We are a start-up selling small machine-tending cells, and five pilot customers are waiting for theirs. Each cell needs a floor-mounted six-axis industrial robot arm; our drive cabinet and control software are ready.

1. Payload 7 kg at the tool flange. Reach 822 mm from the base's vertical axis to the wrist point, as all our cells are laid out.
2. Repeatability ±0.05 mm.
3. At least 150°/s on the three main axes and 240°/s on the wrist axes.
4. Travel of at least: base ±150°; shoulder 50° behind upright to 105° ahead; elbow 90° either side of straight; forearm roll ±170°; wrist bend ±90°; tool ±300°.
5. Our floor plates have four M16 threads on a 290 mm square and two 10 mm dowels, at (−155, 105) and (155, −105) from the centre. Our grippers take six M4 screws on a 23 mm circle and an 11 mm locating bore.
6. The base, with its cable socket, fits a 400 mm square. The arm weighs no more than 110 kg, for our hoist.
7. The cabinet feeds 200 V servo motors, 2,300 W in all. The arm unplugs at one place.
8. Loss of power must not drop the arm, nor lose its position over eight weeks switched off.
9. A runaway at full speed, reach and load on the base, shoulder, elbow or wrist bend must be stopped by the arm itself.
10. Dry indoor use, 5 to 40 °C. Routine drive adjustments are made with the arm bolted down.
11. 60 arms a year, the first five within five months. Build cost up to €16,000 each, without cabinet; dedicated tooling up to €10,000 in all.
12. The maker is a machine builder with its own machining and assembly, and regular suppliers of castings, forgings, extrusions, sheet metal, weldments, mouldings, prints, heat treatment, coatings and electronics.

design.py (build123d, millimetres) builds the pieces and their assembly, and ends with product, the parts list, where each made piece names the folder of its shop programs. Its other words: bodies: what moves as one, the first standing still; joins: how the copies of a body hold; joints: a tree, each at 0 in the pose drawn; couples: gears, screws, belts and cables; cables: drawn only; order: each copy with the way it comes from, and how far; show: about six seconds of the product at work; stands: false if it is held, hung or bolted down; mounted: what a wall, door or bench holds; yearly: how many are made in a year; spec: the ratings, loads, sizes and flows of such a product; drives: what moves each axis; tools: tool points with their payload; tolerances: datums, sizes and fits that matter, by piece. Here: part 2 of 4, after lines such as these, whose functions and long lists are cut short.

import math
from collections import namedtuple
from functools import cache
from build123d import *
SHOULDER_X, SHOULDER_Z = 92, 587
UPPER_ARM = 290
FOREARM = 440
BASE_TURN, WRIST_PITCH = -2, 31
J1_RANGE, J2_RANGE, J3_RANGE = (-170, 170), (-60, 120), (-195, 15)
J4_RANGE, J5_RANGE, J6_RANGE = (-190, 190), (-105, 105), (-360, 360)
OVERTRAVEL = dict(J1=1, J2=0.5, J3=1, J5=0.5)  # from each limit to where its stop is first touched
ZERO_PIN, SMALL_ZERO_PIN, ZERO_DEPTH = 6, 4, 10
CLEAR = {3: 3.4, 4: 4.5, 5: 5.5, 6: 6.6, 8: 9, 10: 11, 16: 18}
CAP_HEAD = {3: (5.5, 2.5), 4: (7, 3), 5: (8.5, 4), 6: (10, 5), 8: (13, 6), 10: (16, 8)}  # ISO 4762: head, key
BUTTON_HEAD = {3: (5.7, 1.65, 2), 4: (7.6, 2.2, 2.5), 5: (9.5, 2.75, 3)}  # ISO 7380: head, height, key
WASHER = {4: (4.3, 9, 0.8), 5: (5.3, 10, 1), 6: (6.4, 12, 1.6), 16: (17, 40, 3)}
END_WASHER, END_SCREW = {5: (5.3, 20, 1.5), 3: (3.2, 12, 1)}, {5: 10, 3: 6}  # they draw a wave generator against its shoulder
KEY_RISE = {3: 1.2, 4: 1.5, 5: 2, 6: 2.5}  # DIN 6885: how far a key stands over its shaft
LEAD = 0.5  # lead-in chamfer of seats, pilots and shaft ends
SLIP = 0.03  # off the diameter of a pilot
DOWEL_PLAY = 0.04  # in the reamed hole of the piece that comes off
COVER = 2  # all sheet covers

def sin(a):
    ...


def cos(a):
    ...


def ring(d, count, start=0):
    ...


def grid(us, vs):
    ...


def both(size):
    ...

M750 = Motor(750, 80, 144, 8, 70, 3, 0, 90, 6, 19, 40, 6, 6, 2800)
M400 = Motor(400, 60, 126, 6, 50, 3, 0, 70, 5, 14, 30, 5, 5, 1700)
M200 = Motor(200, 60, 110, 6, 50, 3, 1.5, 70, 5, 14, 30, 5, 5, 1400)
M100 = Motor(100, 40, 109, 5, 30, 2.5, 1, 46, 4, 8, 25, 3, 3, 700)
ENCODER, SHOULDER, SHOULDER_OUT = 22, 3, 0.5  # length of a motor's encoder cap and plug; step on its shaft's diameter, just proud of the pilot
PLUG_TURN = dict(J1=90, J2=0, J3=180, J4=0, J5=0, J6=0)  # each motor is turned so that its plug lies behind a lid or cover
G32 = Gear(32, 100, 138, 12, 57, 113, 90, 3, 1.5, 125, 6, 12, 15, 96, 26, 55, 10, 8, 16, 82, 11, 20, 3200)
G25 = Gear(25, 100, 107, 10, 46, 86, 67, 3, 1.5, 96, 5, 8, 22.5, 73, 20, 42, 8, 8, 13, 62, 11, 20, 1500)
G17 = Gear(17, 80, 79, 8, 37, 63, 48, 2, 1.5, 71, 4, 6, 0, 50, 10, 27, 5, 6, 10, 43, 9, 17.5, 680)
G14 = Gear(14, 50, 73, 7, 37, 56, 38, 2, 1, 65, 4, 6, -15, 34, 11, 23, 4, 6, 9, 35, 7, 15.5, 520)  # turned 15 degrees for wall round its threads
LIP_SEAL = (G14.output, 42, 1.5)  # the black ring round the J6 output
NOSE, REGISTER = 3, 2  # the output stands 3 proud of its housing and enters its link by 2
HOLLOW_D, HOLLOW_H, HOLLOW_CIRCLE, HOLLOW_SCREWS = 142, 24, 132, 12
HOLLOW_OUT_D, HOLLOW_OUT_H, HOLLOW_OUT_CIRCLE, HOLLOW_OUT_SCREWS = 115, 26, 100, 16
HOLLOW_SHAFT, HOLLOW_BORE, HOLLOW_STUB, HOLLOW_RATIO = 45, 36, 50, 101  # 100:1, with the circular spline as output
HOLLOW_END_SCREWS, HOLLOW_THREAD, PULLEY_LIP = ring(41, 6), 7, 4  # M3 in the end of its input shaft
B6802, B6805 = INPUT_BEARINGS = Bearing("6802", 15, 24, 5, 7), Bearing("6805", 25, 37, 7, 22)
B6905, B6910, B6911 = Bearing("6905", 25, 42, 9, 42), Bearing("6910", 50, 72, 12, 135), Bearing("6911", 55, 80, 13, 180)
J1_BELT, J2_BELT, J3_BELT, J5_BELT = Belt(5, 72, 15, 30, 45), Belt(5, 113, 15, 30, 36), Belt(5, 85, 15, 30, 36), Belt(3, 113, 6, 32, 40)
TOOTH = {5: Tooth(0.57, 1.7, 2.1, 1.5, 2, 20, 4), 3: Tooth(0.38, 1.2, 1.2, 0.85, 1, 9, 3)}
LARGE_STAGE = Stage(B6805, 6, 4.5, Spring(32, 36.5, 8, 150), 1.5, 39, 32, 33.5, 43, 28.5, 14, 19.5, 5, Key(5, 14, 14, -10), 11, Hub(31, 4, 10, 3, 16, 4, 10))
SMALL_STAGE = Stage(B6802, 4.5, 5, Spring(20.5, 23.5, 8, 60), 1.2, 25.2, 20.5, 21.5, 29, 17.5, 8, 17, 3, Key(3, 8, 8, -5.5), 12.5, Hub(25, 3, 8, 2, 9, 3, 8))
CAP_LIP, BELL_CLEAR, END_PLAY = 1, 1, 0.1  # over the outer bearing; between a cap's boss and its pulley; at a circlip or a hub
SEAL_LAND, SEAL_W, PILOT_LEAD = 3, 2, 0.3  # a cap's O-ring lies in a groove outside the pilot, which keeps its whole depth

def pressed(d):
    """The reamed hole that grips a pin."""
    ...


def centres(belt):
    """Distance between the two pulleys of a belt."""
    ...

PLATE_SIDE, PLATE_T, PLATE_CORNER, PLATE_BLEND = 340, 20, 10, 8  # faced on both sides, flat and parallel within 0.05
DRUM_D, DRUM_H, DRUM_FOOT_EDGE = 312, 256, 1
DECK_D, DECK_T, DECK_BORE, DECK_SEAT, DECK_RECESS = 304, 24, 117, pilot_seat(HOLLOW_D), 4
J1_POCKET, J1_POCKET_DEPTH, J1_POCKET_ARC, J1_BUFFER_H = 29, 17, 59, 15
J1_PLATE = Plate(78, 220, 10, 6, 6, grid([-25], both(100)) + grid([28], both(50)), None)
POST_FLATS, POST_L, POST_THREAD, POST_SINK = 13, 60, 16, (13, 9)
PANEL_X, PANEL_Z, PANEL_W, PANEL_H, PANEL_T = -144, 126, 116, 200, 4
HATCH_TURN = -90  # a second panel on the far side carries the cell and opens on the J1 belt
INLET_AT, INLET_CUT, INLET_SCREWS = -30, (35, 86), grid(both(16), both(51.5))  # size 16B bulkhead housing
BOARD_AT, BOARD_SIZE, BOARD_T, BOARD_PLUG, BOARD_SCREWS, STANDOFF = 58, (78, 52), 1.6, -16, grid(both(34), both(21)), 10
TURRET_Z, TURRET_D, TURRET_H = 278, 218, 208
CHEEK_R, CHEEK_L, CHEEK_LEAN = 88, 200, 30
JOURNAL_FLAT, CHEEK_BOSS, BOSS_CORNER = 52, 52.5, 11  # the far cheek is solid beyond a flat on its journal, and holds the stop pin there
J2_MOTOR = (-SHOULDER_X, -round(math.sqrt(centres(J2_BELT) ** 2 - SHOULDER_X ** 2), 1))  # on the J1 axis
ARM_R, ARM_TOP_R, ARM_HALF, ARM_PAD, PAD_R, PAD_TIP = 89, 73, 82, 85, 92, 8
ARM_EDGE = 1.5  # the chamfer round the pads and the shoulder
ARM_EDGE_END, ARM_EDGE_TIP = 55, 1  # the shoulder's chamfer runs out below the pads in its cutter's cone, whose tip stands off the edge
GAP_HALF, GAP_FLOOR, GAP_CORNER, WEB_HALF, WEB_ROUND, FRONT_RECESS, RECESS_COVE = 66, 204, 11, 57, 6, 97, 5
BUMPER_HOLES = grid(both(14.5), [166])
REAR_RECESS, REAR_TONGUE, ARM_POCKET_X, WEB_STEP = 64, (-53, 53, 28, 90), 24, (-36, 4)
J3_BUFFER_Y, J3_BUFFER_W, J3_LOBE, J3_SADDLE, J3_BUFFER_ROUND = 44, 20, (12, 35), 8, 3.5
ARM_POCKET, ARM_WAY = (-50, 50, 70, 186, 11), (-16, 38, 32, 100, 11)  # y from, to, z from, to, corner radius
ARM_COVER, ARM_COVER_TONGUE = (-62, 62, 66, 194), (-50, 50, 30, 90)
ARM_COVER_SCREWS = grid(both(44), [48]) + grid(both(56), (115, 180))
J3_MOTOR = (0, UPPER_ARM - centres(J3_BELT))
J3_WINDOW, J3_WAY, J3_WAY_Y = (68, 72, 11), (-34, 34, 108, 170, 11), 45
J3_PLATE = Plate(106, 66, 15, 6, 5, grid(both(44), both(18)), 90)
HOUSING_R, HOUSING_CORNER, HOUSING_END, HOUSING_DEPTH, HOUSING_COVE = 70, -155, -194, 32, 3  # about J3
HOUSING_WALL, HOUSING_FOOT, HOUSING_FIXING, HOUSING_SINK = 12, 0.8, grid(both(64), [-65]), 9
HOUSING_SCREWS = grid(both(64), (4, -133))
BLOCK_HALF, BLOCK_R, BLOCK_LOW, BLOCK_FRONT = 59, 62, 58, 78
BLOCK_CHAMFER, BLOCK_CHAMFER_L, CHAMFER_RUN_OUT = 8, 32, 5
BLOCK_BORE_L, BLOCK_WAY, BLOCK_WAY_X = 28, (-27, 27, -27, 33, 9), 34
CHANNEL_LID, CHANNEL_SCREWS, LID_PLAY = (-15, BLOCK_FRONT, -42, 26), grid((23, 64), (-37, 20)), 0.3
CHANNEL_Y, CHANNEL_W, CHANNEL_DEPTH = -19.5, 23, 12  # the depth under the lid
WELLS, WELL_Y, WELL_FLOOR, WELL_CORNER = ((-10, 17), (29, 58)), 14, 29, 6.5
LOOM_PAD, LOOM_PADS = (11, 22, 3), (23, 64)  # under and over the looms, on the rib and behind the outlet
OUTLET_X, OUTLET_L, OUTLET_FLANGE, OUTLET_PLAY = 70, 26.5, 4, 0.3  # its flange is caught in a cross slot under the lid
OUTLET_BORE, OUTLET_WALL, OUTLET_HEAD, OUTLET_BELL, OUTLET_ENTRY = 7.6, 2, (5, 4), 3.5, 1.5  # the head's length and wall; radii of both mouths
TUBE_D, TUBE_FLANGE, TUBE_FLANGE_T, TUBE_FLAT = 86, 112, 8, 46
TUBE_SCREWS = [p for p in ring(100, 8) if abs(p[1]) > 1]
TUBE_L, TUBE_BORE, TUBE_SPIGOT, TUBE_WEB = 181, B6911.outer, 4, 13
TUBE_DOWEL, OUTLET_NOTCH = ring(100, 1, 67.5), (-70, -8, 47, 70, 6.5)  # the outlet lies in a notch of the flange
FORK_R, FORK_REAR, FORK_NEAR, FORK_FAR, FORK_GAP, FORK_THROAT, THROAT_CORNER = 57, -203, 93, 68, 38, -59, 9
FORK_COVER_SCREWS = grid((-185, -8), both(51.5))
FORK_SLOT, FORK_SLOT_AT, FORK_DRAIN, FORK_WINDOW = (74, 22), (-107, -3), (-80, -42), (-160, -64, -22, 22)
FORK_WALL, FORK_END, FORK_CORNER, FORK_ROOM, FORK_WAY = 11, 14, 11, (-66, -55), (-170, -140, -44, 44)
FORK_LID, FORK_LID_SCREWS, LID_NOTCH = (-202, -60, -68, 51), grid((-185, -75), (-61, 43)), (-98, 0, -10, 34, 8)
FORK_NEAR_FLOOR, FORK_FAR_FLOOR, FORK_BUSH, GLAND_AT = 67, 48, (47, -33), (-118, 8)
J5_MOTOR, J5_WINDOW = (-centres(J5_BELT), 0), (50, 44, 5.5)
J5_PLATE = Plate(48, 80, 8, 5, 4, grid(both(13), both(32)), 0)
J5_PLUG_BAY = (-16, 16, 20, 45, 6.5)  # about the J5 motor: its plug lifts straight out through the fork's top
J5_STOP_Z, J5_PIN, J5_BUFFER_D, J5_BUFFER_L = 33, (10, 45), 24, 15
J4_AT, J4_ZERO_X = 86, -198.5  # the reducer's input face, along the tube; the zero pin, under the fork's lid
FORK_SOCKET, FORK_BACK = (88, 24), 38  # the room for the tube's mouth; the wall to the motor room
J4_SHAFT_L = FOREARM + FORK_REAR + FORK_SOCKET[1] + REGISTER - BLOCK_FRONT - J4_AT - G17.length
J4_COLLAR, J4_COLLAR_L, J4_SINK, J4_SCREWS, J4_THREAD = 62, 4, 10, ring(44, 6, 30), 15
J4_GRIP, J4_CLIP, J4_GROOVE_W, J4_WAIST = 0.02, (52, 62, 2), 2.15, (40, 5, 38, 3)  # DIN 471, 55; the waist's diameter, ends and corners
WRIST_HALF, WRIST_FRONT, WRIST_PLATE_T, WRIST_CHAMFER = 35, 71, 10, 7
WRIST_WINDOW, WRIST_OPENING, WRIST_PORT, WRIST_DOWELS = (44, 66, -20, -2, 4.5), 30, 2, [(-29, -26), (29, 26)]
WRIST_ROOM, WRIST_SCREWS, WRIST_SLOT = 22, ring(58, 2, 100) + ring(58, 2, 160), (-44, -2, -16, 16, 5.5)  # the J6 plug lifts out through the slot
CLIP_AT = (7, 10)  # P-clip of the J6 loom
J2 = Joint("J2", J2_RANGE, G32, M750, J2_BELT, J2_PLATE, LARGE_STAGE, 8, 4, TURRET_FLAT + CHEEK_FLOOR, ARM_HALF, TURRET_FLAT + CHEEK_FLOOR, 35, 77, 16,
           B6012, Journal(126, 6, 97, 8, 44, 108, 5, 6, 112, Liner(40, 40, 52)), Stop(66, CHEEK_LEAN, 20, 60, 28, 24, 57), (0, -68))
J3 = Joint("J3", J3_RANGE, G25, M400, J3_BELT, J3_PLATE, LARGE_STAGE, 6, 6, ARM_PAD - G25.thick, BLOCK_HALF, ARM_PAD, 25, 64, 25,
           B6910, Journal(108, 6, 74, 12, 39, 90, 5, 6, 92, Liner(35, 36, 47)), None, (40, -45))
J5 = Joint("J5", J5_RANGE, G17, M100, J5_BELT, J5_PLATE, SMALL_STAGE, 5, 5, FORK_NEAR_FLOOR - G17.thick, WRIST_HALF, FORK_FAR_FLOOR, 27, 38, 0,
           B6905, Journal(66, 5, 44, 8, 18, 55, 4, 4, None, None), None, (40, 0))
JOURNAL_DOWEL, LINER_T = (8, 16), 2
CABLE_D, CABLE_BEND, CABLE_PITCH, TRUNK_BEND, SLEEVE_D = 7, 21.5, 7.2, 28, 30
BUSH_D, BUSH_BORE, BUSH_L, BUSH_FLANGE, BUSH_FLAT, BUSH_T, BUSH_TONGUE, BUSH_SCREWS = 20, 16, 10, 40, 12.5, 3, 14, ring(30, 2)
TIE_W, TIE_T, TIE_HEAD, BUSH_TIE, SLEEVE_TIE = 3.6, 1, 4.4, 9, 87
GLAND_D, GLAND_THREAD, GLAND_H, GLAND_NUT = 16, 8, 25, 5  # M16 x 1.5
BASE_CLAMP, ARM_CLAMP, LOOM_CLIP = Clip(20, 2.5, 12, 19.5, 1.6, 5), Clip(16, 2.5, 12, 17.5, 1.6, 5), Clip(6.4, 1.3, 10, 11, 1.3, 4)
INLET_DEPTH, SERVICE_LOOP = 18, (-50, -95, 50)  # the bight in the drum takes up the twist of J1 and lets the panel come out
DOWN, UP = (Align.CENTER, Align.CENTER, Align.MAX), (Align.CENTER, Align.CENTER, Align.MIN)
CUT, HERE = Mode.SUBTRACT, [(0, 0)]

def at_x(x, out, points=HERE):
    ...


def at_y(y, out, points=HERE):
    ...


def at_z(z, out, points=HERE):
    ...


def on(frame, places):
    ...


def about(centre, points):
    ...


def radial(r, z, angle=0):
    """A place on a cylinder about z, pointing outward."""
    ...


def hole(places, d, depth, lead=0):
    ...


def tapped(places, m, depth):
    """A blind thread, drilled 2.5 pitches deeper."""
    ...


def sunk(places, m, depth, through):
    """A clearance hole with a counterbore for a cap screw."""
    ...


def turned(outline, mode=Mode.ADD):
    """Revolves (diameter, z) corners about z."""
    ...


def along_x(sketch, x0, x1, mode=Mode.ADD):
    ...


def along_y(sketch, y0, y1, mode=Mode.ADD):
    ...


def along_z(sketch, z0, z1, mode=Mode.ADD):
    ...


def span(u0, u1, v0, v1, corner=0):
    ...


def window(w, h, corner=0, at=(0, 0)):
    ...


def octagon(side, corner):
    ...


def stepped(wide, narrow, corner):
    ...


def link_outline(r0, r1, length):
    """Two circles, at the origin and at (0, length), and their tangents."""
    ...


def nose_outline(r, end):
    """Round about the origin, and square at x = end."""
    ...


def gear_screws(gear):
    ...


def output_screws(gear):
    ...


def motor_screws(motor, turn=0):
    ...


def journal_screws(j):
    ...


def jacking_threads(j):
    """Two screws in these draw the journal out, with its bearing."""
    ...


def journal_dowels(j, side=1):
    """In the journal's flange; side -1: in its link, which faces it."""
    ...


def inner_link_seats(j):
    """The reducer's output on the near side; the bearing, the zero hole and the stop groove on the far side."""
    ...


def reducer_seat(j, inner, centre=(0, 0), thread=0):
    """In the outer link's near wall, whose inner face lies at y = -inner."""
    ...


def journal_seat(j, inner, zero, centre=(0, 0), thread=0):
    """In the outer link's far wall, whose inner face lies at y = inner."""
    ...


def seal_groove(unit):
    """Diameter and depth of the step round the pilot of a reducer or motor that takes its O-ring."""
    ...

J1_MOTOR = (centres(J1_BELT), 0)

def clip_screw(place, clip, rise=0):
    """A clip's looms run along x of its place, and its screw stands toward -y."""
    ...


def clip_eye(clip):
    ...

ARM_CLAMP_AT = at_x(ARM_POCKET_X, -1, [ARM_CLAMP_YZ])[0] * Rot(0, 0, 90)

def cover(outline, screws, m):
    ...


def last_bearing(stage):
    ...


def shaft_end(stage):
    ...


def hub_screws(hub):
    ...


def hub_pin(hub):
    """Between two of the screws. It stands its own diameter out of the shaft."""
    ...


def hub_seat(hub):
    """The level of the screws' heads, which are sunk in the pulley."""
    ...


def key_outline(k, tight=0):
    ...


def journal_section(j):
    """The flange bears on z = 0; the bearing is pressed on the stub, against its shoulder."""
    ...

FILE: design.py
def journal(j):
    with BuildPart() as p:
        turned(sum(journal_section(j), []))
        hole(at_z(j.journal.thick, 1, journal_screws(j)), CLEAR[j.journal.screw], j.journal.thick)
        hole(at_z(j.journal.thick, 1, jacking_threads(j)), j.journal.screw, j.journal.thick)
        if j.journal.dowels:
            hole(at_z(j.journal.thick, 1, journal_dowels(j)), pressed(JOURNAL_DOWEL[0]), j.journal.thick)
        if j is J2:
            along_z(span(*both(j.journal.flange), -j.journal.flange, -JOURNAL_FLAT), 0, j.journal.thick, CUT)
    return p.part


def make_j2_journal():
    return journal(J2)


def make_j3_journal():
    return journal(J3)


def make_j5_journal():
    return journal(J5)


# ================================================================ upper arm
ELBOW, ARM_TAPER = (0, UPPER_ARM), math.degrees(math.asin((ARM_R - ARM_TOP_R) / UPPER_ARM))
WEB_REAR_TOP, WEB_ROOF = GAP_FLOOR - WEB_STEP[1], GAP_FLOOR - J3_MOTOR[1] - J3_WINDOW[1] / 2
J3_BUFFERS_AT = at_z(GAP_FLOOR, 1, grid([0], both(J3_BUFFER_Y)))
ROUND_PILOT = 4  # the rounding of the web stops short of the prongs by its cutter's radius
ROUND_END = GAP_HALF - RECESS_COVE - WEB_ROUND - ROUND_PILOT - 1


def arm_outline():
    return link_outline(ARM_R, ARM_TOP_R, UPPER_ARM)


def flank(z, off=0):
    """(x, z) on the arm's front edge at a height, or so far off it."""
    return (ARM_R - z * sin(ARM_TAPER)) / cos(ARM_TAPER) + off * cos(ARM_TAPER), z + off * sin(ARM_TAPER)


def pad_outline():
    with BuildSketch() as s:
        add(arm_outline())
        Circle(PAD_R, mode=CUT)
        fillet(s.vertices().group_by(Axis.Y)[0], PAD_TIP)
    return s.sketch


def gap_outline(floor):
    return span(*both(GAP_HALF), floor, 2 * UPPER_ARM, GAP_CORNER)


def front_recess():
    with BuildPart() as p:
        along_x(gap_outline(FRONT_RECESS), WEB_HALF, ARM_R)
        fillet(p.faces().sort_by(Axis.X)[0].edges(), RECESS_COVE)
    return p.part


def web_rounding(out, top):
    """Rounds the web's top edge on one side."""
    with BuildSketch() as s:
        add(span(0, ROUND_PILOT + WEB_ROUND, -WEB_ROUND, 0))
        with Locations((ROUND_PILOT + WEB_ROUND, -WEB_ROUND)):
            Circle(WEB_ROUND, mode=CUT)
    for y in both(ROUND_END):
        corner = Plane((out * WEB_HALF, y, top + ROUND_PILOT), (0, 0, -1), (0, -out, 0)) * s.sketch
        revolve(corner, Axis((0, y, top + ROUND_PILOT), (1, 0, 0)), mode=CUT)
    extrude(corner, amount=2 * ROUND_END, dir=(0, -1, 0), mode=CUT)


def chamfered_slab(outline, half):
    with BuildPart() as p:
        along_y(outline, *both(half))
        chamfer(p.edges().filter_by(Plane.XZ), ARM_EDGE)
    return p.part


def make_upper_arm():
    with BuildPart() as p:
        add(chamfered_slab(arm_outline(), ARM_HALF))
        along_y(arm_outline() & span(*both(ARM_R), ARM_EDGE_END, UPPER_ARM), *both(ARM_HALF))
        (x, z), cone = flank(ARM_EDGE_END, ARM_EDGE_TIP), ARM_EDGE + ARM_EDGE_TIP
        with Locations(*[at for out in both(1) for at in at_y(out * ARM_HALF, out, grid(both(x), [z]))]):
            Cone(0, cone + 0.03, cone, align=DOWN, mode=CUT)
        add(chamfered_slab(pad_outline(), ARM_PAD))
        along_x(gap_outline(GAP_FLOOR), *both(ARM_R), CUT)
        add(front_recess(), mode=CUT)
        for recess in (gap_outline(REAR_RECESS), span(*REAR_TONGUE, GAP_CORNER)):
            along_x(recess, -ARM_R, -WEB_HALF, CUT)
        along_x(gap_outline(WEB_REAR_TOP), -ARM_R, WEB_STEP[0], CUT)
        web_rounding(1, GAP_FLOOR)
        web_rounding(-1, WEB_REAR_TOP)
        hole(J3_BUFFERS_AT, 5, WEB_ROOF)
        for pocket in (ARM_POCKET, ARM_WAY):
            along_x(span(*pocket), -WEB_HALF, ARM_POCKET_X, CUT)
        along_y(window(*J3_WINDOW, at=J3_MOTOR), *both(ARM_PAD), CUT)
        along_y(span(*J3_WAY), J3_WAY_Y, ARM_PAD, CUT)
        inner_link_seats(J2)
        hole(at_y(-ARM_PAD, -1, [ELBOW]), G25.flange + 1, G25.thick)
        reducer_seat(J3, GAP_HALF, ELBOW)
        journal_seat(J3, GAP_HALF, [J3.zero], ELBOW, thread=12)
        tapped(at_y(-ARM_PAD, -1, about(J3_MOTOR, J3_PLATE.ears)), J3_PLATE.screw, 11)
        for out in both(1):
            tapped(at_y(out * ARM_PAD, out, about(ELBOW, HOUSING_SCREWS + HOUSING_FIXING)), 4, 9)
        tapped([clip_screw(ARM_CLAMP_AT, ARM_CLAMP)], ARM_CLAMP.screw, 10)
        tapped(at_x(-WEB_HALF, -1, ARM_COVER_SCREWS), 4, 8)
        tapped(at_x(WEB_HALF, 1, BUMPER_HOLES), 6, 10)
    return p.part


def j3_buffer_outline():
    """Two lobes, each sloped to meet its face of the block flat, and a saddle for the screw between them."""
    lean, (inner, outer) = J3_RANGE[1] + OVERTRAVEL["J3"], J3_LOBE
    height = lambda x: UPPER_ARM - GAP_FLOOR - ((BLOCK_LOW if x > 0 else BLOCK_R) + abs(x) * sin(lean)) / cos(lean)
    with BuildSketch() as s:
        Polygon((-outer, 0), (outer, 0), *[(x, height(x)) for x in (outer, inner)], (inner, J3_SADDLE), (-inner, J3_SADDLE),
                *[(x, height(x)) for x in (-inner, -outer)], align=None)
        fillet(s.vertices().group_by(Axis.Y)[1], J3_BUFFER_ROUND)
    return s.sketch


def make_j3_buffer():
    with BuildPart() as p:
        along_y(j3_buffer_outline(), *both(J3_BUFFER_W / 2))
        hole(at_z(J3_SADDLE, 1), CLEAR[5], J3_SADDLE)
    return p.part


def arm_cover_outline():
    return stepped(ARM_COVER, ARM_COVER_TONGUE, GAP_CORNER)


def make_arm_cover():
    return cover(arm_cover_outline(), ARM_COVER_SCREWS, 4)


def housing_outline(inset=0):
    r, low = HOUSING_R - inset, HOUSING_END + inset
    sag = HOUSING_CORNER - HOUSING_END
    bow = (HOUSING_R ** 2 + sag ** 2) / (2 * sag) - inset
    corner = low + bow - math.sqrt(bow ** 2 - r ** 2)
    with BuildSketch() as s:
        with BuildLine():
            ThreePointArc((r, 0), (0, r), (-r, 0))
            Line((-r, 0), (-r, corner))
            ThreePointArc((-r, corner), (0, low), (r, corner))
            Line((r, corner), (r, 0))
        make_face()
        fillet(s.vertices().group_by(Axis.Y)[0], 12 if inset > 0 else 4 - inset)
    return s.sketch


def make_elbow_housing():
    with BuildPart() as p:
        along_z(housing_outline(-HOUSING_COVE - 0.2), 0, HOUSING_FOOT)
        along_z(housing_outline(), HOUSING_FOOT, HOUSING_DEPTH)
        fillet(p.faces().filter_by(Axis.Z).sort_by(Axis.Z)[1].inner_wires()[0].edges(), HOUSING_COVE)
        along_z(housing_outline(HOUSING_WALL), 0, HOUSING_DEPTH, CUT)
        hole(at_z(HOUSING_DEPTH, 1, HOUSING_SCREWS), CLEAR[4], HOUSING_DEPTH)
        sunk(at_z(HOUSING_DEPTH, 1, HOUSING_FIXING), 4, HOUSING_SINK, HOUSING_DEPTH)
    return p.part


def make_elbow_cover():
    return cover(housing_outline(), HOUSING_SCREWS, 4)


# ================================================================ elbow and forearm
FORK_BUSH_AT = at_x(FORK_REAR, -1, [FORK_BUSH])[0] * Rot(0, 0, math.degrees(math.atan2(*FORK_BUSH)))  # its flat faces the tube
LID_SEAT = BLOCK_R - COVER
CHANNEL_FLOOR, CHANNEL_SIDE = LID_SEAT - CHANNEL_DEPTH, CHANNEL_Y - CHANNEL_W / 2
LOOM_Z = CHANNEL_FLOOR + CHANNEL_DEPTH / 2
OUTLET_AT = at_x(OUTLET_X, 1, [(CHANNEL_Y, LOOM_Z)])[0]


def block_outline():
    with BuildSketch() as s:
        add(nose_outline(BLOCK_R, BLOCK_FRONT))
        add(span(-BLOCK_R, BLOCK_FRONT, -BLOCK_R, -BLOCK_LOW), mode=CUT)
    return s.sketch


def block_corners():
    """The middle of each chamfer round the block's front, and the way that it looks."""
    return [((u * (BLOCK_HALF - BLOCK_CHAMFER / 2), v * ((BLOCK_R if v > 0 else BLOCK_LOW) - BLOCK_CHAMFER / 2)), (u * cos(45), v * sin(45)))
            for u, v in grid(both(1), both(1))]


def lid_recess():
    x0, x1, y0, y1 = CHANNEL_LID
    return span(x0 - 2 * WELL_CORNER, x1 + 2 * WELL_CORNER, y0 - LID_PLAY, y1 + LID_PLAY, WELL_CORNER)


def channel():
    return span(WELLS[0][0], OUTLET_X + WELL_CORNER, CHANNEL_SIDE, CHANNEL_SIDE + CHANNEL_W, WELL_CORNER)


def channel_mouth():
    """Narrower than the channel: it takes the outlet's neck."""
    return window(2 * OUTLET_L, CABLE_PITCH + OUTLET_BORE + 2 * (OUTLET_WALL + OUTLET_PLAY), WELL_CORNER, at=(BLOCK_FRONT + WELL_CORNER, CHANNEL_Y))


def outlet_slot():
    with BuildSketch() as s:
        with Locations((OUTLET_X + OUTLET_FLANGE / 2, CHANNEL_Y)):
            SlotCenterToCenter(CHANNEL_W, OUTLET_FLANGE + OUTLET_PLAY, rotation=90)
    return s.sketch


def wells():
    return [span(*ends, CHANNEL_SIDE, WELL_Y, WELL_CORNER) for ends in WELLS]


def make_elbow_block():
    with BuildPart() as p:
        along_y(block_outline(), *both(BLOCK_HALF))
        for (y, z), (u, v) in block_corners():
            across = Plane((BLOCK_FRONT, y, z), (1, 0, 0), (0, -v, u))
            extrude(across * span(*both(BLOCK_CHAMFER_L), 0, 3 * BLOCK_CHAMFER, CHAMFER_RUN_OUT), amount=BLOCK_CHAMFER, both=True, mode=CUT)
        inner_link_seats(J3)
        hole(at_x(BLOCK_FRONT, 1), TUBE_D, TUBE_SPIGOT + 1, LEAD)
        hole(at_x(BLOCK_FRONT, 1), TUBE_BORE, BLOCK_BORE_L)
        along_x(span(*BLOCK_WAY), BLOCK_WAY_X, BLOCK_FRONT - BLOCK_BORE_L, CUT)
        tapped(at_x(BLOCK_FRONT, 1, TUBE_SCREWS), 6, 14)
        hole(at_x(BLOCK_FRONT, 1, TUBE_DOWEL), pressed(4), 7)
        along_z(lid_recess(), LID_SEAT, BLOCK_R, CUT)
        for way in (channel(), channel_mouth(), outlet_slot()):
            along_z(way, CHANNEL_FLOOR, BLOCK_R, CUT)
        for well in wells():
            along_z(well, WELL_FLOOR, BLOCK_R, CUT)
        tapped(at_z(LID_SEAT, 1, CHANNEL_SCREWS), 4, 8)
    return p.part


def make_channel_lid():
    """Two rubber pads under it press the looms on those in the channel."""
    return cover(span(*CHANNEL_LID, 2), CHANNEL_SCREWS, 4)


def pair_loop(wall):
    """Round two looms that lie side by side."""
    with BuildSketch() as s:
        SlotCenterToCenter(CABLE_PITCH, OUTLET_BORE + 2 * wall)
    return s.sketch


def make_loom_outlet():
    with BuildPart() as p:
        along_z(pair_loop(OUTLET_HEAD[1]), OUTLET_L - OUTLET_HEAD[0], OUTLET_L)
        along_z(pair_loop(OUTLET_WALL), 0, OUTLET_L)
        along_z(window(CHANNEL_W - 2 * OUTLET_PLAY, OUTLET_BORE + 2 * OUTLET_WALL), 0, OUTLET_FLANGE)
        along_z(pair_loop(0), 0, OUTLET_L, CUT)
        for end, radius in ((0, OUTLET_ENTRY), (-1, OUTLET_BELL)):
            fillet(p.faces().filter_by(Axis.Z).sort_by(Axis.Z)[end].inner_wires()[0].edges(), radius)
    return p.part


J4_ZERO_AT = radial(TUBE_D / 2, FOREARM + J4_ZERO_X - BLOCK_FRONT, 90)


def tube_section():
    """The bearing, the rim of the reducer's flange and the motor's pilot are centred in one stepped bore."""
    spigot, web, rim, (step, depth) = TUBE_D - SLIP, J4_AT - TUBE_WEB, J4_AT + G17.thick, seal_groove(M200)
    outside = [(spigot - 2 * LEAD, -TUBE_SPIGOT), (spigot, LEAD - TUBE_SPIGOT), (spigot, 0), (TUBE_FLANGE, 0), (TUBE_FLANGE, TUBE_FLANGE_T - LEAD),
               (TUBE_FLANGE - 2 * LEAD, TUBE_FLANGE_T), (TUBE_D, TUBE_FLANGE_T), (TUBE_D, TUBE_L - LEAD), (TUBE_D - 2 * LEAD, TUBE_L)]
    inside = [(TUBE_BORE + 2 * LEAD, TUBE_L), (TUBE_BORE, TUBE_L - LEAD), (TUBE_BORE, rim + 1), (G17.flange, rim), (G17.flange, J4_AT), (step, J4_AT), (step, J4_AT - depth),
              (M200.pilot, J4_AT - depth), (M200.pilot, web + depth), (step, web + depth), (step, web), (TUBE_BORE, web),
              (TUBE_BORE, LEAD - TUBE_SPIGOT), (TUBE_BORE + 2 * LEAD, -TUBE_SPIGOT)]
    return outside, inside


def make_forearm_tube():
    with BuildPart() as p:
        turned(sum(tube_section(), []))
        for angle in (0, 180):
            along_z(Rot(0, 0, angle) * span(TUBE_FLAT, TUBE_FLANGE, *both(TUBE_FLANGE)), 0, TUBE_FLANGE_T, CUT)
        along_z(span(*OUTLET_NOTCH), 0, TUBE_FLANGE_T, CUT)
        hole(at_z(TUBE_FLANGE_T, 1, TUBE_SCREWS), CLEAR[6], TUBE_FLANGE_T)
        hole(at_z(0, -1, TUBE_DOWEL), 4 + DOWEL_PLAY, 5.5)
        hole(at_z(J4_AT, 1, gear_screws(G17)), G17.screw, TUBE_WEB)
        hole(at_z(J4_AT, 1, motor_screws(M200)), M200.screw, TUBE_WEB)
        hole([J4_ZERO_AT], SMALL_ZERO_PIN, TUBE_D - TUBE_BORE)
    return p.part


J4_SEAT = J4_SHAFT_L - J4_COLLAR_L - B6911.width


def j4_shaft_section():
    """The reducer's output bears on z = 0; the collar locates the bearing and centres the fork."""
    seat, body, collar, end = B6911.bore + J4_GRIP, B6911.bore - 2 * PILOT_LEAD, J4_COLLAR - SLIP, J4_SHAFT_L
    outside = [(body - 2 * LEAD, -REGISTER), (body, LEAD - REGISTER), (body, J4_SEAT), (seat, J4_SEAT + 1), (seat, end - J4_COLLAR_L), (collar, end - J4_COLLAR_L),
               (collar, end - PILOT_LEAD), (collar - 2 * PILOT_LEAD, end)]
    inside = [(0, end), (0, 0), (G17.output, 0), (G17.output, PILOT_LEAD - REGISTER), (G17.output + 2 * PILOT_LEAD, -REGISTER)]
    return outside, inside


def make_j4_shaft():
    with BuildPart() as p:
        turned(sum(j4_shaft_section(), []))
        for recess in (span(J4_WAIST[0] / 2, J4_COLLAR, *J4_WAIST[1:]), span(J4_CLIP[0] / 2, J4_COLLAR, J4_SEAT - J4_GROOVE_W, J4_SEAT)):
            revolve(Plane.XZ * recess, Axis.Z, mode=CUT)
        sunk(at_z(J4_SHAFT_L, 1, output_screws(G17)), G17.out_screw, J4_SINK, J4_SHAFT_L)
        tapped(at_z(J4_SHAFT_L, 1, J4_SCREWS), 6, J4_THREAD)
    return p.part


def fork_outline():
    return nose_outline(FORK_R, FORK_REAR)


def fork_pocket():
    with BuildSketch() as s:
        add(nose_outline(FORK_R - FORK_WALL, FORK_REAR + FORK_END))
        fillet(s.vertices().group_by(Axis.X)[0], FORK_CORNER)
    return s.sketch


def fork_room():
    return span(FORK_REAR + FORK_BACK, FORK_ROOM[0], FORK_ROOM[1], FORK_GAP, FORK_CORNER)


def fork_throat():
    return span(J5_MOTOR[0], 0, *both(FORK_GAP), FORK_CORNER)


def fork_way():
    return span(*FORK_WAY, FORK_CORNER)


def fork_gap():
    return span(FORK_THROAT, 2 * FORK_R, *both(FORK_GAP), THROAT_CORNER)


def fork_slot():
    with BuildSketch() as s:
        with Locations(FORK_SLOT_AT):
            SlotOverall(*FORK_SLOT)
    return s.sketch


def plug_bay():
    return Pos(J5_MOTOR[0], 0) * span(*J5_PLUG_BAY)


def j5_stops():
    """(x, z) of the two pins, where their buffers touch the wrist."""
    past = J5_RANGE[1] + OVERTRAVEL["J5"] - 90
    return grid([-(WRIST_HALF + J5_BUFFER_D / 2 + J5_STOP_Z * sin(past)) / cos(past)], both(J5_STOP_Z))


def make_j5_buffer():
    with BuildPart() as p:
        Cylinder(J5_BUFFER_D / 2, J5_BUFFER_L, align=UP)
        hole(at_z(J5_BUFFER_L, 1), J5_PIN[0], J5_BUFFER_L)
    return p.part


def make_fork():
    with BuildPart() as p:
        along_y(fork_outline(), -FORK_NEAR, FORK_FAR)
        along_z(fork_gap(), *both(FORK_R), CUT)
        along_y(fork_pocket(), -FORK_NEAR, -FORK_NEAR_FLOOR, CUT)
        along_y(fork_pocket(), FORK_FAR_FLOOR, FORK_FAR, CUT)
        for room in (fork_room(), fork_throat()):
            along_z(room, FORK_WALL - FORK_R, FORK_R, CUT)
        for opening in (span(*FORK_WINDOW, FORK_CORNER), fork_way()):
            along_y(opening, FORK_GAP - FORK_CORNER, FORK_FAR_FLOOR, CUT)
        along_z(plug_bay(), 0, FORK_R, CUT)
        along_y(window(*J5_WINDOW, at=J5_MOTOR), -FORK_NEAR_FLOOR, FORK_ROOM[1], CUT)
        hole(at_y(-FORK_NEAR_FLOOR, -1), G17.flange + 1, G17.thick)
        reducer_seat(J5, FORK_GAP, thread=9)
        journal_seat(J5, FORK_GAP, [J5.zero])
        hole(at_y(-FORK_NEAR_FLOOR, -1, j5_stops()), pressed(J5_PIN[0]), FORK_NEAR_FLOOR - FORK_GAP)
        hole(at_y(-FORK_NEAR_FLOOR, -1, about(J5_MOTOR, J5_PLATE.ears)), J5_PLATE.screw, FORK_NEAR_FLOOR + FORK_ROOM[1])
        tapped([*at_y(-FORK_NEAR, -1, FORK_COVER_SCREWS), *at_y(FORK_FAR, 1, FORK_COVER_SCREWS)], 4, 8)
        hole(at_x(FORK_REAR, -1), *FORK_SOCKET, LEAD)
        hole(at_x(FORK_REAR + FORK_SOCKET[1], -1), J4_COLLAR, REGISTER, PILOT_LEAD)
        hole(at_x(FORK_REAR + FORK_BACK, 1, J4_SCREWS), CLEAR[6], FORK_BACK)
        hole(at_z(FORK_R, 1, [(J4_ZERO_X, 0)]), SMALL_ZERO_PIN, FORK_R - TUBE_D / 2)
        hole([FORK_BUSH_AT], BUSH_D, FORK_BACK + FORK_CORNER)
        tapped(on(FORK_BUSH_AT, at_z(0, 1, BUSH_SCREWS)), 3, 7)
        tapped(at_z(FORK_R, 1, FORK_LID_SCREWS), 4, 8)
        along_z(fork_slot(), -FORK_R, FORK_WALL - FORK_R, CUT)
        hole(at_z(-FORK_R, -1, [FORK_DRAIN]), CLEAR[3], FORK_WALL)
    return p.part


def make_fork_cover():
    return cover(fork_outline(), FORK_COVER_SCREWS, 4)

def make_fork_lid():
    """Notched where the wrist brings its cable over."""
    with BuildPart() as p:
        add(cover(span(*FORK_LID, 5), FORK_LID_SCREWS, 4))
        along_z(span(*LID_NOTCH), 0, COVER, CUT)
        fillet(p.edges().filter_by(Axis.Z).group_by(Axis.X)[-1].sort_by(Axis.Y)[1:3], 5)
        hole(at_z(COVER, 1, [GLAND_AT]), GLAND_D + 0.3, COVER)
    return p.part


def bush_section():
    d, top = BUSH_D - 0.2, BUSH_T + BUSH_TONGUE
    outside = [(BUSH_D, top), (BUSH_D, BUSH_T), (BUSH_FLANGE - 2 * LEAD, BUSH_T), (BUSH_FLANGE, BUSH_T - LEAD), (BUSH_FLANGE, 0), (d, 0), (d, LEAD - BUSH_L), (d - 2 * LEAD, -BUSH_L)]
    inside = [(BUSH_BORE + 2 * LEAD, -BUSH_L), (BUSH_BORE, LEAD - BUSH_L), (BUSH_BORE, top - 1), (BUSH_BORE + 2, top)]
    return outside, inside


def make_cable_bush():
    """Half of its collar is left as a tongue, to which the cables are tied."""
    with BuildPart() as p:
        turned(sum(bush_section(), []))
        along_z(span(*both(BUSH_D), 0, BUSH_D), BUSH_T, BUSH_T + BUSH_TONGUE, CUT)
        along_z(span(*both(BUSH_FLANGE), -BUSH_FLANGE, -BUSH_FLAT), 0, BUSH_T, CUT)
        hole(at_z(BUSH_T, 1, BUSH_SCREWS), CLEAR[3], BUSH_T)
    return p.part


# ================================================================ wrist
WRIST_CLIP_AT = Pos(*CLIP_AT, WRIST_HALF)


def wrist_room():
    return window(2 * WRIST_ROOM, 2 * WRIST_ROOM, 6.5)


def wrist_opening():
    return span(WRIST_SLOT[0], WRIST_OPENING, *both(WRIST_ROOM), WRIST_SLOT[4])


def make_wrist_body():
    with BuildPart() as p:
        along_y(nose_outline(WRIST_HALF, WRIST_FRONT), *both(WRIST_HALF))
        along_x(wrist_room(), -WRIST_HALF, WRIST_FRONT, CUT)
        inner_link_seats(J5)
        along_y(span(*WRIST_WINDOW), -WRIST_HALF, 0, CUT)
        along_z(span(*WRIST_SLOT), 0, WRIST_HALF, CUT)
        along_z(wrist_opening(), -WRIST_HALF, 0, CUT)
        tapped(at_x(WRIST_FRONT, 1, WRIST_SCREWS), 4, 9)
        tapped([clip_screw(WRIST_CLIP_AT, LOOM_CLIP)], 4, 9)
        hole(at_x(WRIST_FRONT, 1, WRIST_DOWELS), pressed(3), 6)
    return p.part


def make_wrist_plate():
    """The J6 motor bears on z = 0, the reducer on the other face."""
    with BuildPart() as p:
        along_z(octagon(2 * WRIST_HALF, WRIST_CHAMFER), 0, WRIST_PLATE_T)
        hole(at_z(0, -1), M100.pilot, WRIST_PLATE_T)
        hole(at_z(0, -1), *seal_groove(M100))
        hole(at_z(WRIST_PLATE_T, 1), G14.pilot, G14.boss + 0.5)
        hole(at_z(WRIST_PLATE_T, 1), *seal_groove(G14))
        hole(at_z(WRIST_PLATE_T, 1, [(-x, y) for x, y in gear_screws(G14)]), G14.screw, WRIST_PLATE_T)
        hole(at_z(WRIST_PLATE_T, 1, WRIST_DOWELS), 3 + DOWEL_PLAY, WRIST_PLATE_T)
        hole(at_z(WRIST_PLATE_T, 1, motor_screws(M100)), M100.screw, WRIST_PLATE_T)
        sunk(at_z(WRIST_PLATE_T, 1, WRIST_SCREWS), 4, 5, WRIST_PLATE_T)
        tapped(at_x(-WRIST_HALF, -1, [(WRIST_PORT, WRIST_PLATE_T / 2)]), 3, 6)
        hole(at_x(WRIST_HALF, 1, [(0, WRIST_PLATE_T / 2)]), SMALL_ZERO_PIN, 6)  # takes the gauge that finds a pin hole of the J6 output
    return p.part


# ================================================================ bought parts
def socket(z, key, depth):
    with BuildSketch(Plane.XY.offset(z)) as s:
        RegularPolygon(key / 2, 6, major_radius=False)
    extrude(s.sketch, amount=-depth, mode=CUT)


def shank(m, length):
    tip = min(0.12 * m, 0.6)
    return [(0, -length), (m - 2 * tip, -length), (m, tip - length), (m, 0)]


@cache
def cap_screw(m, length):
    head, key = CAP_HEAD[m]
    with BuildPart() as p:
        turned([*shank(m, length), (head, 0), (head, 0.9 * m), (0.9 * head, m), (0, m)])
        socket(m, key, 0.55 * m)
    return p.part


@cache
def button_screw(m, length):
    head, height, key = BUTTON_HEAD[m]
    with BuildPart() as p:
        turned([*shank(m, length), (head, 0), (head, 0.15 * height), (0.9 * head, 0.4 * height), (0.7 * head, 0.75 * height), (0.42 * head, height), (0, height)])
        socket(height, key, 0.6 * height)
    return p.part


@cache
def set_screw(m, length):
    with BuildPart() as p:
        turned([*shank(m, length), (0, 0)])
        socket(0, m / 2, 0.39 * length)
    return p.part


@cache
def anchor_bolt():
    with BuildPart() as p:
        hexagon(24, 10)
        turned([(0, 0), (24, 0), (28, 1.5), (28, 8.5), (24, 10), (0, 10)], Mode.INTERSECT)
        turned([*shank(16, PLATE_T + WASHER[16][2]), (0, 0)])
    return p.part


@cache
def sleeve(bore, outer, length):
    with BuildPart() as p:
        turned([(bore, 0), (outer, 0), (outer, length), (bore, length)])
    return p.part


@cache
def dowel(d, length):
    with BuildPart() as p:
        turned([(0, 0), (0.8 * d, 0), (d, 0.1 * d), (d, length - 0.1 * d), (0.8 * d, length), (0, length)])
    return p.part


@cache
def key(k):
    with BuildPart() as p:
        along_z(key_outline(k), 0, k.w)
    return p.part


def ball_row(b, share):
    """A sealed ball bearing is its two rings."""
    d = b.bore + share * (b.outer - b.bore)
    return [(d, 0), *([] if b in INPUT_BEARINGS else race(d, b.width / 2, b.width / 4)), (d, b.width)]


@cache
def inner_ring(b):
    with BuildPart() as p:
        turned([(b.bore, 0), *ball_row(b, 0.32), (b.bore, b.width)])
    return p.part


@cache
def outer_ring(b):
    with BuildPart() as p:
        turned([(b.outer - 0.6, 0), (b.outer, 0.3), (b.outer, b.width - 0.3), (b.outer - 0.6, b.width), *ball_row(b, 0.36 if b in INPUT_BEARINGS else 0.33)[::-1]])
    return p.part


@cache
def circlip(bore, outer, thick):
    """An open ring. Those in the caps are of the inverted type, with a true circle for a bore; the lugs of the J4 one are left off"""
    with BuildPart() as p:
        Cylinder(outer / 2, thick, align=UP)
        hole(at_z(thick, 1), bore, thick)
        along_z(span(0, outer, *both(outer / 8)), 0, thick, CUT)
    return p.part


@cache
def o_ring(bore, cord):
    with BuildPart() as p:
        Torus((bore + cord) / 2, cord / 2)
    return p.part


def liner(n):
    """Its flange bears on z = 0."""
    d, b, end = n.bore + 0.04, n.liner, LINER_T - n.liner.length
    with BuildPart() as p:
        turned([(b.bore + 2, LINER_T), (b.flange, LINER_T), (b.flange, 0), (d, 0), (d, end + 1), (d - 1, end), (b.bore, end), (b.bore, LINER_T - 1)])
    return p.part


def motor_post():
    with BuildPart() as p:
        hexagon(POST_FLATS, POST_L)
        tapped([*at_z(0, -1), *at_z(POST_L, 1)], 6, POST_THREAD)
    return p.part


def loom_pad():
    with BuildPart() as p:
        Box(*LOOM_PAD, align=DOWN)
    return p.part


def motor_section(m, side):
    """Square, with room for the flange screws down its corners."""
    with BuildSketch() as s:
        Rectangle(side, side)
        inner = m.circle / 2 * cos(45) - CAP_HEAD[m.screw][0] / 2 - 0.5
        for u, v in grid(both(1), both(1)):
            add(span(*sorted((u * inner, u * m.side)), *sorted((v * inner, v * m.side)), 3), mode=CUT)
    return s.sketch


@cache
def stator(m):
    """Servo motor with brake and absolute encoder. Its flange bears on z = 0; its plug lies on the +y side."""
    with BuildPart() as p:
        along_z(window(m.side, m.side), -m.flange, 0)
        with Locations((0, 0, -m.flange)):
            Cylinder(m.circle / 2 + 0.9 * m.screw, m.flange, align=UP, mode=Mode.INTERSECT)
        Cylinder((m.pilot - SLIP) / 2, m.boss, align=UP)
        along_z(motor_section(m, m.side), ENCODER - m.length, -m.flange)
        turned([(0, -m.length), (0.75 * m.side, -m.length), (0.8 * m.side, 2 - m.length), (0.8 * m.side, ENCODER - m.length), (0, ENCODER - m.length)])
        along_z(span(*both(0.2 * m.side), 0, m.side / 2), -m.length, ENCODER - m.length - 2)
        hole(at_z(0, 1, motor_screws(m)), CLEAR[m.screw], m.flange)
        hole(at_z(m.boss, 1), m.shaft + 0.1, m.boss + m.length - ENCODER)
        hole(at_z(m.boss, 1), m.shaft + SHOULDER + 0.1, m.boss + 2 * m.flange)
        hole(at_z(-2 * m.flange, 1), m.side / 2 + 0.6, 0.4 * m.length)
    return p.part


@cache
def rotor(m):
    with BuildPart() as p:
        top, low, end = -2 * m.flange - 0.1, -2 * m.flange - 0.4 * m.length + 0.1, ENCODER - m.length + 0.1
        turned([(0, end), (m.shaft, end), (m.shaft, low), (m.side / 2, low), (m.side / 2, top), (m.shaft + SHOULDER, top),
                (m.shaft + SHOULDER, m.boss + SHOULDER_OUT), (m.shaft, m.boss + SHOULDER_OUT), (m.shaft, m.reach - LEAD), (m.shaft - 2 * LEAD, m.reach), (0, m.reach)])
        along_z(span(0, m.shaft / 2 + KEY_RISE[m.key], *both(m.key / 2)), 0.45 * m.reach, m.reach - 1)
        tapped(at_z(m.reach, 1), m.end, 2 * m.end)
    return p.part


def race(d, z, size):
    """The vee of a crossed roller bearing."""
    return [(d, z - size), (d + 2 * size, z), (d, z + size)]


def gear_race(gear):
    return (gear.out_depth + NOSE) / 2 + 1 - gear.length, gear.size / 8


@cache
def gear_housing(gear):
    """Circular spline, housing and outer race of a cup reducer."""
    with BuildPart() as p:
        nose, body, pilot, bore = NOSE - gear.length, gear.body - SLIP, gear.pilot - SLIP, gear.output + 0.2
        rim, floor = gear.flange - SLIP, gear.out_depth + 3 - gear.length
        turned([(gear.cup + 0.2, gear.boss), (pilot - 0.6, gear.boss), (pilot, gear.boss - 0.3), (pilot, 0), (rim - 2 * LEAD, 0), (rim, -LEAD), (rim, -gear.thick),
                (body, -gear.thick), (body, nose + LEAD), (body - 2 * LEAD, nose), (bore, nose), *race(bore, *gear_race(gear)), (bore, floor), (gear.cup + 0.2, floor)])
        hole(at_z(0, 1, gear_screws(gear)), CLEAR[gear.screw], gear.thick)
        if gear is G14:  # it is in the open: the flange's spare holes, the lip seal's seat, and the heads of the screws that close the bearing
            hole(at_z(0, 1, ring(gear.circle, gear.count, gear.start + 30)), 3, gear.thick)
            hole(at_z(nose, -1), LIP_SEAL[1], LIP_SEAL[2] + LEAD)
            heads = [q for start in (-20, 0, 20) for q in ring(gear.body - 6, 4, 45 + start)]
            with Locations(*at_z(nose, -1, heads)):
                Cylinder(2.5, 2.5, align=UP)
            hole(at_z(nose - 2.5, -1, heads), 2.5, 1.5)
    return p.part


@cache
def gear_output(gear):
    """Flexspline, inner race and output flange of a cup reducer."""
    with BuildPart() as p:
        face, flange, floor = -gear.length, gear.output - SLIP, gear.out_depth + 3 - gear.length
        turned([(gear.centre, face), (flange - 2 * LEAD, face), (flange, face + LEAD), *race(flange, *gear_race(gear)), (flange, floor - 0.1), (min(gear.cup, flange), floor - 0.1),
                (min(gear.cup, flange), floor + 0.1), (gear.cup, floor + 0.6), (gear.cup, 0), (gear.cup - 2, 0), (gear.cup - 2, floor + 1.5), (0, floor + 1.5),
                (0, face + gear.out_depth), (gear.centre, face + gear.out_depth)])
        hole(at_z(face, -1, output_screws(gear)), gear.out_screw, gear.out_depth)
        if gear is G14:
            hole(at_z(face, -1, ring(gear.out_circle - 3, gear.out_count, 30)), 3, 5)
    return p.part


def shaft_bore(bore, key_w, z0, z1):
    hole(at_z(z1, 1), bore, z1 - z0)
    if key_w:
        along_z(span(0, bore / 2 + KEY_RISE[key_w] + 0.2, *both(key_w / 2)), z0, z1, CUT)


@cache
def wave_generator(gear, bore, key_w):
    with BuildPart() as p:
        turned([(0, 0), (gear.cup - 2.1, 0), (gear.cup - 2.1, -gear.disc), (bore + 16, -gear.disc), (bore + 16, -gear.hub), (0, -gear.hub)])
        shaft_bore(bore, key_w, -gear.hub, 0)
    return p.part


def spacer_size(m, wall):
    return m.shaft, m.shaft + 8, wall - m.boss - SHOULDER_OUT


def wave_spacer(m, wall):
    """A keyed ring between a motor's shoulder and its wave generator, which bears on z = wall."""
    bore, outer, length = spacer_size(m, wall)
    with BuildPart() as p:
        turned([(0, wall - length), (outer, wall - length), (outer, wall), (0, wall)])
        shaft_bore(bore, m.key, wall - length, wall)
    return p.part


def hollow_housing():
    with BuildPart() as p:
        bore = HOLLOW_OUT_D + 0.2
        turned([(HOLLOW_SHAFT + 0.1, -HOLLOW_H), (HOLLOW_D - SLIP, -HOLLOW_H), (HOLLOW_D - SLIP, 0), (bore, 0), *race(bore, -9, 4)[::-1], (bore, -18),
                (G32.cup + 0.1, -18), (G32.cup + 0.1, 16), (G32.cup - 2, 16), (G32.cup - 2, -18), (HOLLOW_SHAFT + 0.1, -18)])
        hole(at_z(0, 1, ring(HOLLOW_CIRCLE, HOLLOW_SCREWS, 15)), CLEAR[5], HOLLOW_H)
    return p.part


def hollow_output():
    with BuildPart() as p:
        d = HOLLOW_OUT_D - SLIP
        turned([(G32.cup + 0.3, -17.9), (d, -17.9), *race(d, -9, 4), (d, HOLLOW_OUT_H - LEAD), (d - 2 * LEAD, HOLLOW_OUT_H),
                (HOLLOW_SHAFT + 0.1, HOLLOW_OUT_H), (HOLLOW_SHAFT + 0.1, 16.1), (G32.cup + 0.3, 16.1)])
        hole(at_z(HOLLOW_OUT_H, 1, ring(HOLLOW_OUT_CIRCLE, HOLLOW_OUT_SCREWS)), 5, 11)
    return p.part


def hollow_input():
    with BuildPart() as p:
        top = HOLLOW_OUT_H - 1
        turned([(HOLLOW_BORE, -HOLLOW_STUB), (HOLLOW_SHAFT, -HOLLOW_STUB), (HOLLOW_SHAFT, -17.9), (HOLLOW_SHAFT + 8, -17.9), (HOLLOW_SHAFT + 8, 2), (G32.cup - 2.1, 2),
                (G32.cup - 2.1, 16), (HOLLOW_SHAFT, 16), (HOLLOW_SHAFT, top), (HOLLOW_BORE, top)])
        tapped(at_z(-HOLLOW_STUB, -1, HOLLOW_END_SCREWS), 3, HOLLOW_THREAD)
    return p.part


# Only the motors' pulleys have flanges: a slackened belt slides sideways off the driven one.
# At J1 each pulley has one flange, so that the belt and then the motor go on from below.
Pulley = namedtuple("Pulley", "pitch teeth bore key screw_z flanges stage")
PULLEY_750, PULLEY_400 = Pulley(5, J2_BELT.small, M750.shaft, M750.key, 10, (0, 1), None), Pulley(5, J3_BELT.small, M400.shaft, M400.key, 10, (0, 1), None)
PULLEY_100 = Pulley(3, J5_BELT.small, M100.shaft, M100.key, 4.5, (0, 1), None)
PULLEY_J1_MOTOR, PULLEY_J1 = Pulley(5, J1_BELT.small, M750.shaft, M750.key, 10, (0,), None), Pulley(5, J1_BELT.large, HOLLOW_SHAFT, 0, None, (1,), None)
PULLEY_LARGE = Pulley(5, J2_BELT.large, B6805.bore, 0, None, (), LARGE_STAGE)
PULLEY_SMALL = Pulley(3, J5_BELT.large, B6802.bore, 0, None, (), SMALL_STAGE)


def tip_radius(pitch, teeth):
    return pitch * teeth / (2 * math.pi) - TOOTH[pitch].line


def toothed_wheel(q, width):
    t, r = TOOTH[q.pitch], tip_radius(q.pitch, q.teeth)
    with BuildSketch() as s:
        Circle(r)
        with PolarLocations(r, q.teeth):
            SlotOverall(2 * t.depth + 0.2, 2 * t.radius + 0.2, mode=CUT)
    extrude(s.sketch, amount=width)


@cache
def pulley(q):
    with BuildPart() as p:
        t, r = TOOTH[q.pitch], tip_radius(q.pitch, q.teeth)
        toothed_wheel(q, t.width)
        for side in q.flanges:
            with Locations((0, 0, side * (t.width - t.rim))):
                Cylinder(r + t.back + 1, t.rim, align=UP)
        shaft_bore(q.bore, q.key, -t.width, t.width)
        if q.key:
            hole([radial(r, q.screw_z)], t.screw, r)
        else:  # a lip is screwed to the end of the hollow shaft
            turned([(HOLLOW_BORE, -PULLEY_LIP), (q.bore + 10, -PULLEY_LIP), (q.bore + 10, 0), (HOLLOW_BORE, 0)])
            hole(at_z(0, 1, HOLLOW_END_SCREWS), CLEAR[3], PULLEY_LIP)
    return p.part


@cache
def bell_pulley(q):
    """It reaches back over the cap's boss. Its hub is centred on the shaft's end, and keeps the outer bearing on its seat."""
    stage, hub = q.stage, q.stage.hub
    top, seat, floor, rim = [z - stage.pulley_at for z in (hub.top, hub_seat(hub), shaft_end(stage), last_bearing(stage) + END_PLAY)]
    with BuildPart() as p:
        toothed_wheel(q, top)
        hole(at_z(0, -1), stage.boss + 2 * BELL_CLEAR, floor)
        turned([(q.bore, rim), (stage.collar, rim), (stage.collar, floor), (q.bore, floor)])
        hole(at_z(top, 1, hub_screws(hub)), BUTTON_HEAD[hub.screw][0] + 0.4, top - seat)
        hole(at_z(top, 1, hub_screws(hub)), CLEAR[hub.screw], top - floor)
        hole(at_z(top, 1, hub_pin(hub)), hub.pin + DOWEL_PLAY, top - floor)
    return p.part


@cache
def belt(b):
    """Round the large pulley at the origin and the small one on +y; the teeth that lie in the pulleys aren't drawn"""
    t, length = TOOTH[b.pitch], centres(b)
    large, small = tip_radius(b.pitch, b.large), tip_radius(b.pitch, b.small)
    lean, count = math.degrees(math.asin((large - small) / length)), int(length / b.pitch)
    with BuildPart() as p:
        with BuildSketch():
            add(link_outline(large + t.back, small + t.back, length))
            add(link_outline(large, small, length), mode=CUT)
            for way in both(1):
                r = large + t.radius - t.depth
                with Locations(*[(way * (r * cos(lean) - k * b.pitch * sin(lean)), r * sin(lean) + k * b.pitch * cos(lean)) for k in range(3, count - 2)]):
                    Circle(t.radius)
        extrude(amount=b.width)
    return p.part


def inlet():
    """Bulkhead housing with its insert and two locking levers."""
    with BuildPart() as p:
        along_z(window(43, 113, 4), 0, 4)
        along_z(window(43, 93, 5), 4, 28)
        along_z(window(35, 84, 3), 14, 28, CUT)
        along_z(window(INLET_CUT[0] - 1, INLET_CUT[1] - 8, 5), -INLET_DEPTH, 0)
        for y in both(34):
            along_z(window(53, 10, 2, at=(0, y)), 6, 13)
        hole(at_z(4, 1, INLET_SCREWS), CLEAR[4], 4)
    return p.part


def hexagon(flats, height):
    with BuildSketch() as s:
        RegularPolygon(flats / 2, 6, major_radius=False)
    extrude(s.sketch, amount=height)


def gland():
    with BuildPart() as p:
        hexagon(19, 3.5)
        turned([(0, -GLAND_THREAD), (GLAND_D, -GLAND_THREAD), (GLAND_D, 0), (15.2, 0), (15.2, 5.5), (21.2, 5.5), (21.2, 19), (15.2, GLAND_H), (0, GLAND_H)])
        hole(at_z(GLAND_H, 1), CABLE_D + 1, GLAND_H + GLAND_THREAD)
    return p.part


def gland_nut():
    with BuildPart() as p:
        hexagon(22, GLAND_NUT)
        hole(at_z(GLAND_NUT, 1), GLAND_D, GLAND_NUT)
    return p.part


def tongue_loop(grow):
    """Round a bush's tongue, and over its two cables."""
    r, over = BUSH_D / 2 + grow, CABLE_PITCH / 2 + grow
    with BuildSketch() as s:
        with BuildLine():
            ThreePointArc((r, 0), (0, -r), (-r, 0))
            Polyline((-r, 0), (-r / 2, over), (r / 2, over), (r, 0))
        make_face()
    return s.sketch


def neck_loop(grow):
    """Round the outlet's neck and the mouth of the sleeve."""
    return Rot(0, 0, 90) * pair_loop(OUTLET_WALL + grow)


def cable_tie(loop):
    with BuildPart() as p:
        along_z(loop(TIE_T), 0, TIE_W)
        along_z(span(*both(2.5), 0, loop(0).bounding_box().max.Y + TIE_HEAD), -0.7, TIE_W + 0.7)
        along_z(loop(0), -1, TIE_W + 1, CUT)
    return p.part


@cache
def p_clip(c):
    """As drawn shut: a strap round the looms, whose two ends lie on each other under the screw."""
    with BuildPart() as p:
        eye = at_x(c.width / 2, 1, [(0, clip_eye(c))])
        with Locations(*eye):
            Cylinder(clip_eye(c), c.width, align=DOWN)
        along_z(span(*both(c.width / 2), -c.reach - c.width / 2, 0, 1), 0, c.foot)
        hole(eye, c.bore, c.width)
        hole(at_z(c.foot, 1, [(0, -c.reach)]), CLEAR[c.screw], c.foot)
    return p.part


# ================================================================ where the links and drives stand
BASE = Rot(0, 0, BASE_TURN)
DRUM = BASE * Pos(0, 0, PLATE_T)
DECK = DRUM * Pos(0, 0, DRUM_H - DECK_T)
PANEL = DRUM * at_x(PANEL_X, -1, [(0, PANEL_Z)])[0]
HATCH = DRUM * Rot(0, 0, HATCH_TURN) * DRUM.inverse() * PANEL
BRACKET = PANEL * Pos(0, INLET_AT)
BOARD = HATCH * Pos(0, BOARD_AT, PANEL_T - STANDOFF) * Rot(0, 180, 0)
TURRET = Pos(0, 0, TURRET_Z)
ARM = Pos(SHOULDER_X, 0, SHOULDER_Z)
CHEEK = ARM * Rot(0, CHEEK_LEAN, 0)
BLOCK = ARM * Pos(0, 0, UPPER_ARM)
TUBE = BLOCK * at_x(BLOCK_FRONT, 1)[0]
FORK = BLOCK * Pos(FOREARM, 0, 0)
WRIST = FORK * Rot(0, WRIST_PITCH, 0)
WRIST_PLATE = WRIST * at_x(WRIST_FRONT, 1)[0]
SIDE, OVER = at_y(0, -1)[0], Rot(0, 180, 0)

LINK = {"J2": ARM, "J3": BLOCK, "J5": FORK}  # the joint's centre, square to the outer link
GEAR = {"J1": DECK * Pos(0, 0, DECK_RECESS), "J4": TUBE * Pos(0, 0, J4_AT) * OVER, "J6": WRIST_PLATE * Pos(0, 0, WRIST_PLATE_T) * OVER,
        **{j.name: LINK[j.name] * SIDE * Pos(0, 0, j.seat + j.gear.thick) for j in (J2, J3, J5)}}
MOUNT = {"J1": DECK * Pos(*J1_MOTOR, -POST_L - J1_PLATE.thick), "J2": ARM * SIDE * Pos(*J2_MOTOR, J2.seat), "J3": ARM * SIDE * Pos(*J3_MOTOR, ARM_PAD),
         "J4": TUBE * Pos(0, 0, J4_AT - TUBE_WEB), "J5": FORK * SIDE * Pos(*J5_MOTOR, FORK_NEAR_FLOOR), "J6": WRIST_PLATE}
MOTOR = {name: MOUNT[name] * Rot(0, 0, turn) for name, turn in PLUG_TURN.items()}
J1_PULLEY = GEAR["J1"] * Pos(0, 0, -HOLLOW_STUB)
PULLEY = {"J1": J1_PULLEY, **{j.name: GEAR[j.name] * Pos(0, 0, j.stage.pulley_at) for j in (J2, J3, J5)}}
WAVE = {name: GEAR[name] * Rot(0, 0, turn) for name, turn in dict(J2=0, J3=0, J4=180, J5=0, J6=180).items()}
J4_SHAFT = TUBE * Pos(0, 0, J4_AT + G17.length)
J1_STOP = DECK * Rot(0, 0, 90) * Pos(0, 0, DECK_T - J1_POCKET_DEPTH)


def motor_pulley_at(name):
    """On the motor's shaft, level with the pulley that it drives."""
    return MOTOR[name] * Pos(0, 0, (MOTOR[name].inverse() * PULLEY[name]).position.Z)


def belt_at(name, b):
    toward = (PULLEY[name].inverse() * MOUNT[name]).position
    return PULLEY[name] * Pos(0, 0, (TOOTH[b.pitch].width - b.width) / 2) * Rot(0, 0, math.degrees(math.atan2(-toward.X, toward.Y)))


def pulley_screw(place, q):
    m = TOOTH[q.pitch].screw
    return place * radial(q.bore / 2 + KEY_RISE[q.key] + m + 1, q.screw_z) * set_screw(m, m + 1)


def wave_washer(name, gear, m):
    return WAVE[name] * at_z(-gear.hub, -1)[0] * sleeve(*END_WASHER[m])


def wave_screw(name, gear, m):
    return WAVE[name] * at_z(-gear.hub - END_WASHER[m][2], -1)[0] * button_screw(m, END_SCREW[m])


def motor_screws_at(name, m):
    return on(MOTOR[name], at_z(-m.flange, -1, motor_screws(m)))


def plate_washers_at(name, plate):
    return on(MOUNT[name], at_z(plate.thick, 1, plate.ears))


def plate_screws_at(name, plate):
    return [place * Pos(0, 0, WASHER[plate.screw][2]) for place in plate_washers_at(name, plate)]


def stage_bearings_at(j):
    return [GEAR[j.name] * Pos(0, 0, j.stage.first + k * (j.stage.bearing.width + j.stage.gap)) for k in (0, 1)]
